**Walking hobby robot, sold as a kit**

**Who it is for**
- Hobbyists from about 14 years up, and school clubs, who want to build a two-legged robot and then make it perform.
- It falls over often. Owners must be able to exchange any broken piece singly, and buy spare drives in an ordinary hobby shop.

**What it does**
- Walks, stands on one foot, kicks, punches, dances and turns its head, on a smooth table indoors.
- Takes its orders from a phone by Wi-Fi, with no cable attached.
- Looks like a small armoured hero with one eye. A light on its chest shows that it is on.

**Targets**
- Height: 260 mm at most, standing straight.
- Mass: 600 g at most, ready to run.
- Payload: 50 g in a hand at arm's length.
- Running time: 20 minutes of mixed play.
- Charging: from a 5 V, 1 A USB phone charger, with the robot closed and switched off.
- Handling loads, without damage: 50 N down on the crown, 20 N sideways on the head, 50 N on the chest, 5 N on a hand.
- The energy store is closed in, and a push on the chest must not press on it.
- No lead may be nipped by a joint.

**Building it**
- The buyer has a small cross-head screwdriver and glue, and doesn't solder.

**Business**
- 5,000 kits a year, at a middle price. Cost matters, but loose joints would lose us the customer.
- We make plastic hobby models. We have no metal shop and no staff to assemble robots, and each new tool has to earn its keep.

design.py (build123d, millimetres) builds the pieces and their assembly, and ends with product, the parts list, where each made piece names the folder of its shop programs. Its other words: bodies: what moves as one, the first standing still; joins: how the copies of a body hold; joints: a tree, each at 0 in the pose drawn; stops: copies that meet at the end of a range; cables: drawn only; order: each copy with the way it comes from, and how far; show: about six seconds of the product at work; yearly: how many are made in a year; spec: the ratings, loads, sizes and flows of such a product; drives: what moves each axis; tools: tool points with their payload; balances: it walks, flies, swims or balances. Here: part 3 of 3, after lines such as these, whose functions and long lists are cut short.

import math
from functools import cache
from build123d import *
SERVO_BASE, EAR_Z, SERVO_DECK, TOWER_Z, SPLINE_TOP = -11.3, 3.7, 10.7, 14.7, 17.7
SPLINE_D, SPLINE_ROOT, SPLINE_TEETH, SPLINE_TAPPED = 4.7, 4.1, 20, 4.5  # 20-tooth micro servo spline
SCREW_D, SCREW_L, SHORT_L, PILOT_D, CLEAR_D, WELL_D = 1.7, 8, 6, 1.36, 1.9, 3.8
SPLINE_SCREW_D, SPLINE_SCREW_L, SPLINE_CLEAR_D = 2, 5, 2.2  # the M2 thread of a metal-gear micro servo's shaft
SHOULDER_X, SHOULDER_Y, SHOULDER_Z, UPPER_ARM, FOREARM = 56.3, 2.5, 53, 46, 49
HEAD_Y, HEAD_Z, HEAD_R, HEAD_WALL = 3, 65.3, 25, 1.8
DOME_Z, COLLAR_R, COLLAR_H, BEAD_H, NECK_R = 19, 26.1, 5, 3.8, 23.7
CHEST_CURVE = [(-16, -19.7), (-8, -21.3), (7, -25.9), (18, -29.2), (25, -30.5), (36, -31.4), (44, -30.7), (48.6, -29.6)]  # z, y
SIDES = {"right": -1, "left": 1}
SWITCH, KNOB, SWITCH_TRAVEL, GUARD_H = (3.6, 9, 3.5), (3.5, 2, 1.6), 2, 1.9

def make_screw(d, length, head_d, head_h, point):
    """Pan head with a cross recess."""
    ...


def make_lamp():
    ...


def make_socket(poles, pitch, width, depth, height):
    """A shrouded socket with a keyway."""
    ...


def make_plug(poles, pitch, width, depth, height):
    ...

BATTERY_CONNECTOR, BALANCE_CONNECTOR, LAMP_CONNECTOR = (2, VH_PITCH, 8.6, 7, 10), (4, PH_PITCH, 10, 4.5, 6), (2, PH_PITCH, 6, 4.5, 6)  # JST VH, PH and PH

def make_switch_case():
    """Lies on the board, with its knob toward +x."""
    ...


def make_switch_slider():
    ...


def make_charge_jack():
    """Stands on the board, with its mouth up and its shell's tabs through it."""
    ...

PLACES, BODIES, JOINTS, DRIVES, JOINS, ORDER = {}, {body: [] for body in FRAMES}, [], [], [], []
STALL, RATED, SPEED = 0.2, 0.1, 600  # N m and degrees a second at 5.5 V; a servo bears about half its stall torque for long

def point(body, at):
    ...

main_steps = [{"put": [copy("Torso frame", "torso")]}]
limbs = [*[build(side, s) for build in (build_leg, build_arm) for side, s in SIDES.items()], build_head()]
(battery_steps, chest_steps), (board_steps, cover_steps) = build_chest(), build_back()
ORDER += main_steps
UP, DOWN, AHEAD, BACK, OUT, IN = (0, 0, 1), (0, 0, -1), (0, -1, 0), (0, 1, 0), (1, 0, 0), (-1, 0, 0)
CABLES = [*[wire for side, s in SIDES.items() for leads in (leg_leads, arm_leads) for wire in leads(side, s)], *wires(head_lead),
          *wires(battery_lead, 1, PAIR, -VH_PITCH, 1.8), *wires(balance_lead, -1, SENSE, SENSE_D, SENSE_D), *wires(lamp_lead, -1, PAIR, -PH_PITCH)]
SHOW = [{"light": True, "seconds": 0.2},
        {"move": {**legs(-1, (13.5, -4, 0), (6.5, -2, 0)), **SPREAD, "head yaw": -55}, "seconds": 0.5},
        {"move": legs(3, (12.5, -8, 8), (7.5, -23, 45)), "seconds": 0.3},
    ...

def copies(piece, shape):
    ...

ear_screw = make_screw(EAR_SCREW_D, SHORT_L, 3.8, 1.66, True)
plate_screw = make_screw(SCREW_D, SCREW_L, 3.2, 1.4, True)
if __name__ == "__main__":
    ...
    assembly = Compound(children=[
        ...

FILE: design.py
        *copies("Balance plug", make_plug(*BALANCE_CONNECTOR)),  # Balance plug
        *copies("Lamp", make_lamp()),  # Lamp
        *copies("Lamp socket", make_socket(*LAMP_CONNECTOR)),  # Lamp socket
        *copies("Lamp plug", make_plug(*LAMP_CONNECTOR)),  # Lamp plug
        *copies("Switch case", make_switch_case()),  # Switch case
        *copies("Switch slider", make_switch_slider()),  # Switch slider
        *copies("Charge jack", make_charge_jack()),  # Charge jack
        *copies("Black ear screw", ear_screw),  # Black ear screw
        *copies("Bright ear screw", ear_screw),  # Bright ear screw
        *copies("Black screw", plate_screw),  # Black screw
        *copies("Bright screw", plate_screw),  # Bright screw
        *copies("Short screw", make_screw(SCREW_D, SHORT_L, 3.2, 1.4, True)),  # Short screw
        *copies("Spline screw", make_screw(SPLINE_SCREW_D, SPLINE_SCREW_L, 3.5, 1.3, False)),  # Spline screw
    ])

RED, GREY, GOLD = "#e2452b plastic", "#46545b plastic", "#e6b684 paint"
SERVO = "metal-gear micro servo 23 x 12 x 29, 270 degrees, 20-tooth spline tapped M2, 4.8 to 6 V, 0.22 N m and 0.7 A stalled at 6 V, with potentiometer and driver"
SLIDE_SWITCH = "right-angle slide switch 9 x 3.6 x 3.5, surface mount, 12 V 0.3 A, with detent"
MOULDED = {RED: ("Torso frame", "Back cover", "Neck plate", "Upper arm", "Left forearm", "Right forearm", "Left knee", "Right knee", "Left foot", "Right foot"),
           GREY: ("Shoulder bar", "Drive cheek", "Idler cheek", "Cross block A", "Cross block B", "Outer thigh plate", "Inner thigh plate", "Thigh bar", "Outer shin plate", "Inner shin plate"),
           "#d42f28 plastic": ("Head dome",), GOLD: ("Chest", "Eye rim"), "#31434d plastic": ("Eye disc",)}

product = {
    "name": "RoboHero biped robot kit",
    "yearly": 5000,
    "pieces": {
        **{name: {"folder": name.lower().replace(" ", "_"), "material": "ABS", "finish": finish} for finish, names in MOULDED.items() for name in names},
        "Chest lens": {"folder": "chest_lens", "material": "PC", "finish": "#3fa6e8 plastic"},  # it is clear, tinted blue
        "Controller board": {"folder": "controller_board", "material": "FR4", "finish": "black plastic"},
        "Charger board": {"folder": "charger_board", "material": "FR4", "finish": "black plastic"},
        "Servo case": {"bought": SERVO, "finish": "black plastic", "grams": 12.6},
        "Servo output": {"bought": SERVO, "finish": "brass", "grams": 0.8,
                         "threads": [{"male": False, "d": SPLINE_SCREW_D, "pitch": 0.4, "from": [0, 0, SPLINE_TOP], "to": [0, 0, SPLINE_TOP - SPLINE_TAPPED]}]},
        "Servo header": {"bought": "polarised pin header 1 x 3, 2.54 pitch, 3 A", "finish": "black plastic", "grams": 0.2},
        "Servo plug": {"bought": "keyed three-pole servo plug, 2.54 pitch, 3 A", "finish": "black plastic", "grams": 0.4},
        "Battery": {"bought": "lithium polymer battery 2S 7.4 V 1000 mAh 15C with protection board, thermistor and balance lead", "finish": "black plastic", "grams": 56},
        "Battery pad": {"bought": "self-adhesive foam pad 40 x 14 x 1.5", "material": "foam", "finish": "black foam", "grams": 0.1},
        "Battery strap": {"bought": "die-cut polypropylene strap 8 x 0.5, creased, with two 1.9 holes", "finish": "black plastic", "grams": 0.3},
        "Battery socket": {"bought": "two-pole header JST VH 10 A", "finish": "white plastic", "grams": 0.6},
        "Battery plug": {"bought": "two-pole plug JST VH 10 A", "finish": "white plastic", "grams": 0.7},
        "Balance socket": {"bought": "four-pole header JST PH 2 A", "finish": "white plastic", "grams": 0.2},
        "Balance plug": {"bought": "four-pole plug JST PH 2 A", "finish": "white plastic", "grams": 0.2},
        "Lamp": {"bought": "LED 5", "finish": "#cfeaff plastic"},
        "Lamp socket": {"bought": "two-pole header JST PH 2 A", "finish": "white plastic", "grams": 0.1},
        "Lamp plug": {"bought": "two-pole plug JST PH 2 A", "finish": "white plastic", "grams": 0.1},
        "Switch case": {"bought": SLIDE_SWITCH, "finish": "black plastic", "grams": 0.3},
        "Switch slider": {"bought": SLIDE_SWITCH, "finish": "black plastic", "grams": 0.05},
        "Charge jack": {"bought": "upright USB micro-B socket, 5 V 1.8 A", "finish": "zinc steel", "grams": 0.25},
        "Black ear screw": {"bought": "TAPPING 2x6", "finish": "blackened steel"},
        "Bright ear screw": {"bought": "TAPPING 2x6", "finish": "zinc steel"},
        "Black screw": {"bought": "TAPPING 1.7x8", "finish": "blackened steel"},
        "Bright screw": {"bought": "TAPPING 1.7x8", "finish": "zinc steel"},
        "Short screw": {"bought": "TAPPING 1.7x6", "finish": "zinc steel"},
        "Spline screw": {"bought": "pan head screw JIS B1111 M2x5 with nylon locking patch", "finish": "blackened steel", "material": "steel", "grams": 0.2,
                         "threads": [{"male": True, "d": SPLINE_SCREW_D, "pitch": 0.4, "from": [0, 0, 0], "to": [0, 0, -SPLINE_SCREW_L]}]}},
    "bodies": BODIES,
    "joins": JOINS,
    "joints": JOINTS,
    "stops": [{"joint": "power switch", "at": at, "between": ["Switch slider-1", "Switch case-1"]} for at in (-SWITCH_TRAVEL, 0)],
    "drives": DRIVES,
    "tools": [{"on": f"{side.title()} forearm-1", "at": point(f"{side} forearm", Pos(0, 0, -FOREARM)), "payload_kg": 0.05} for side in SIDES],
    "balances": True,
    "cables": CABLES,
    "order": ORDER,
    "show": SHOW,
    "spec": {"size": [None, None, 230], "volts": 7.4,
             "grams": 500,
             "loads": [*[{"joint": drive["joint"], "newton_metres": STALL} for drive in DRIVES],
                       {"on": "Head dome-1", "newtons": 50, "way": DOWN, "at": point("head", Pos(0, 0, DOME_Z + HEAD_R))},
                       {"on": "Head dome-1", "newtons": 20, "way": OUT, "at": point("head", Pos(-HEAD_R, 0, DOME_Z))},
                       {"on": "Chest-1", "newtons": 50, "way": BACK, "at": point("torso", Pos(0, CHEST_CURVE[3][1], CHEST_CURVE[3][0]))},
                       {"on": "Left forearm-1", "newtons": 5, "way": BACK, "at": point("left forearm", Pos(0, 0, -FOREARM))}]},
}
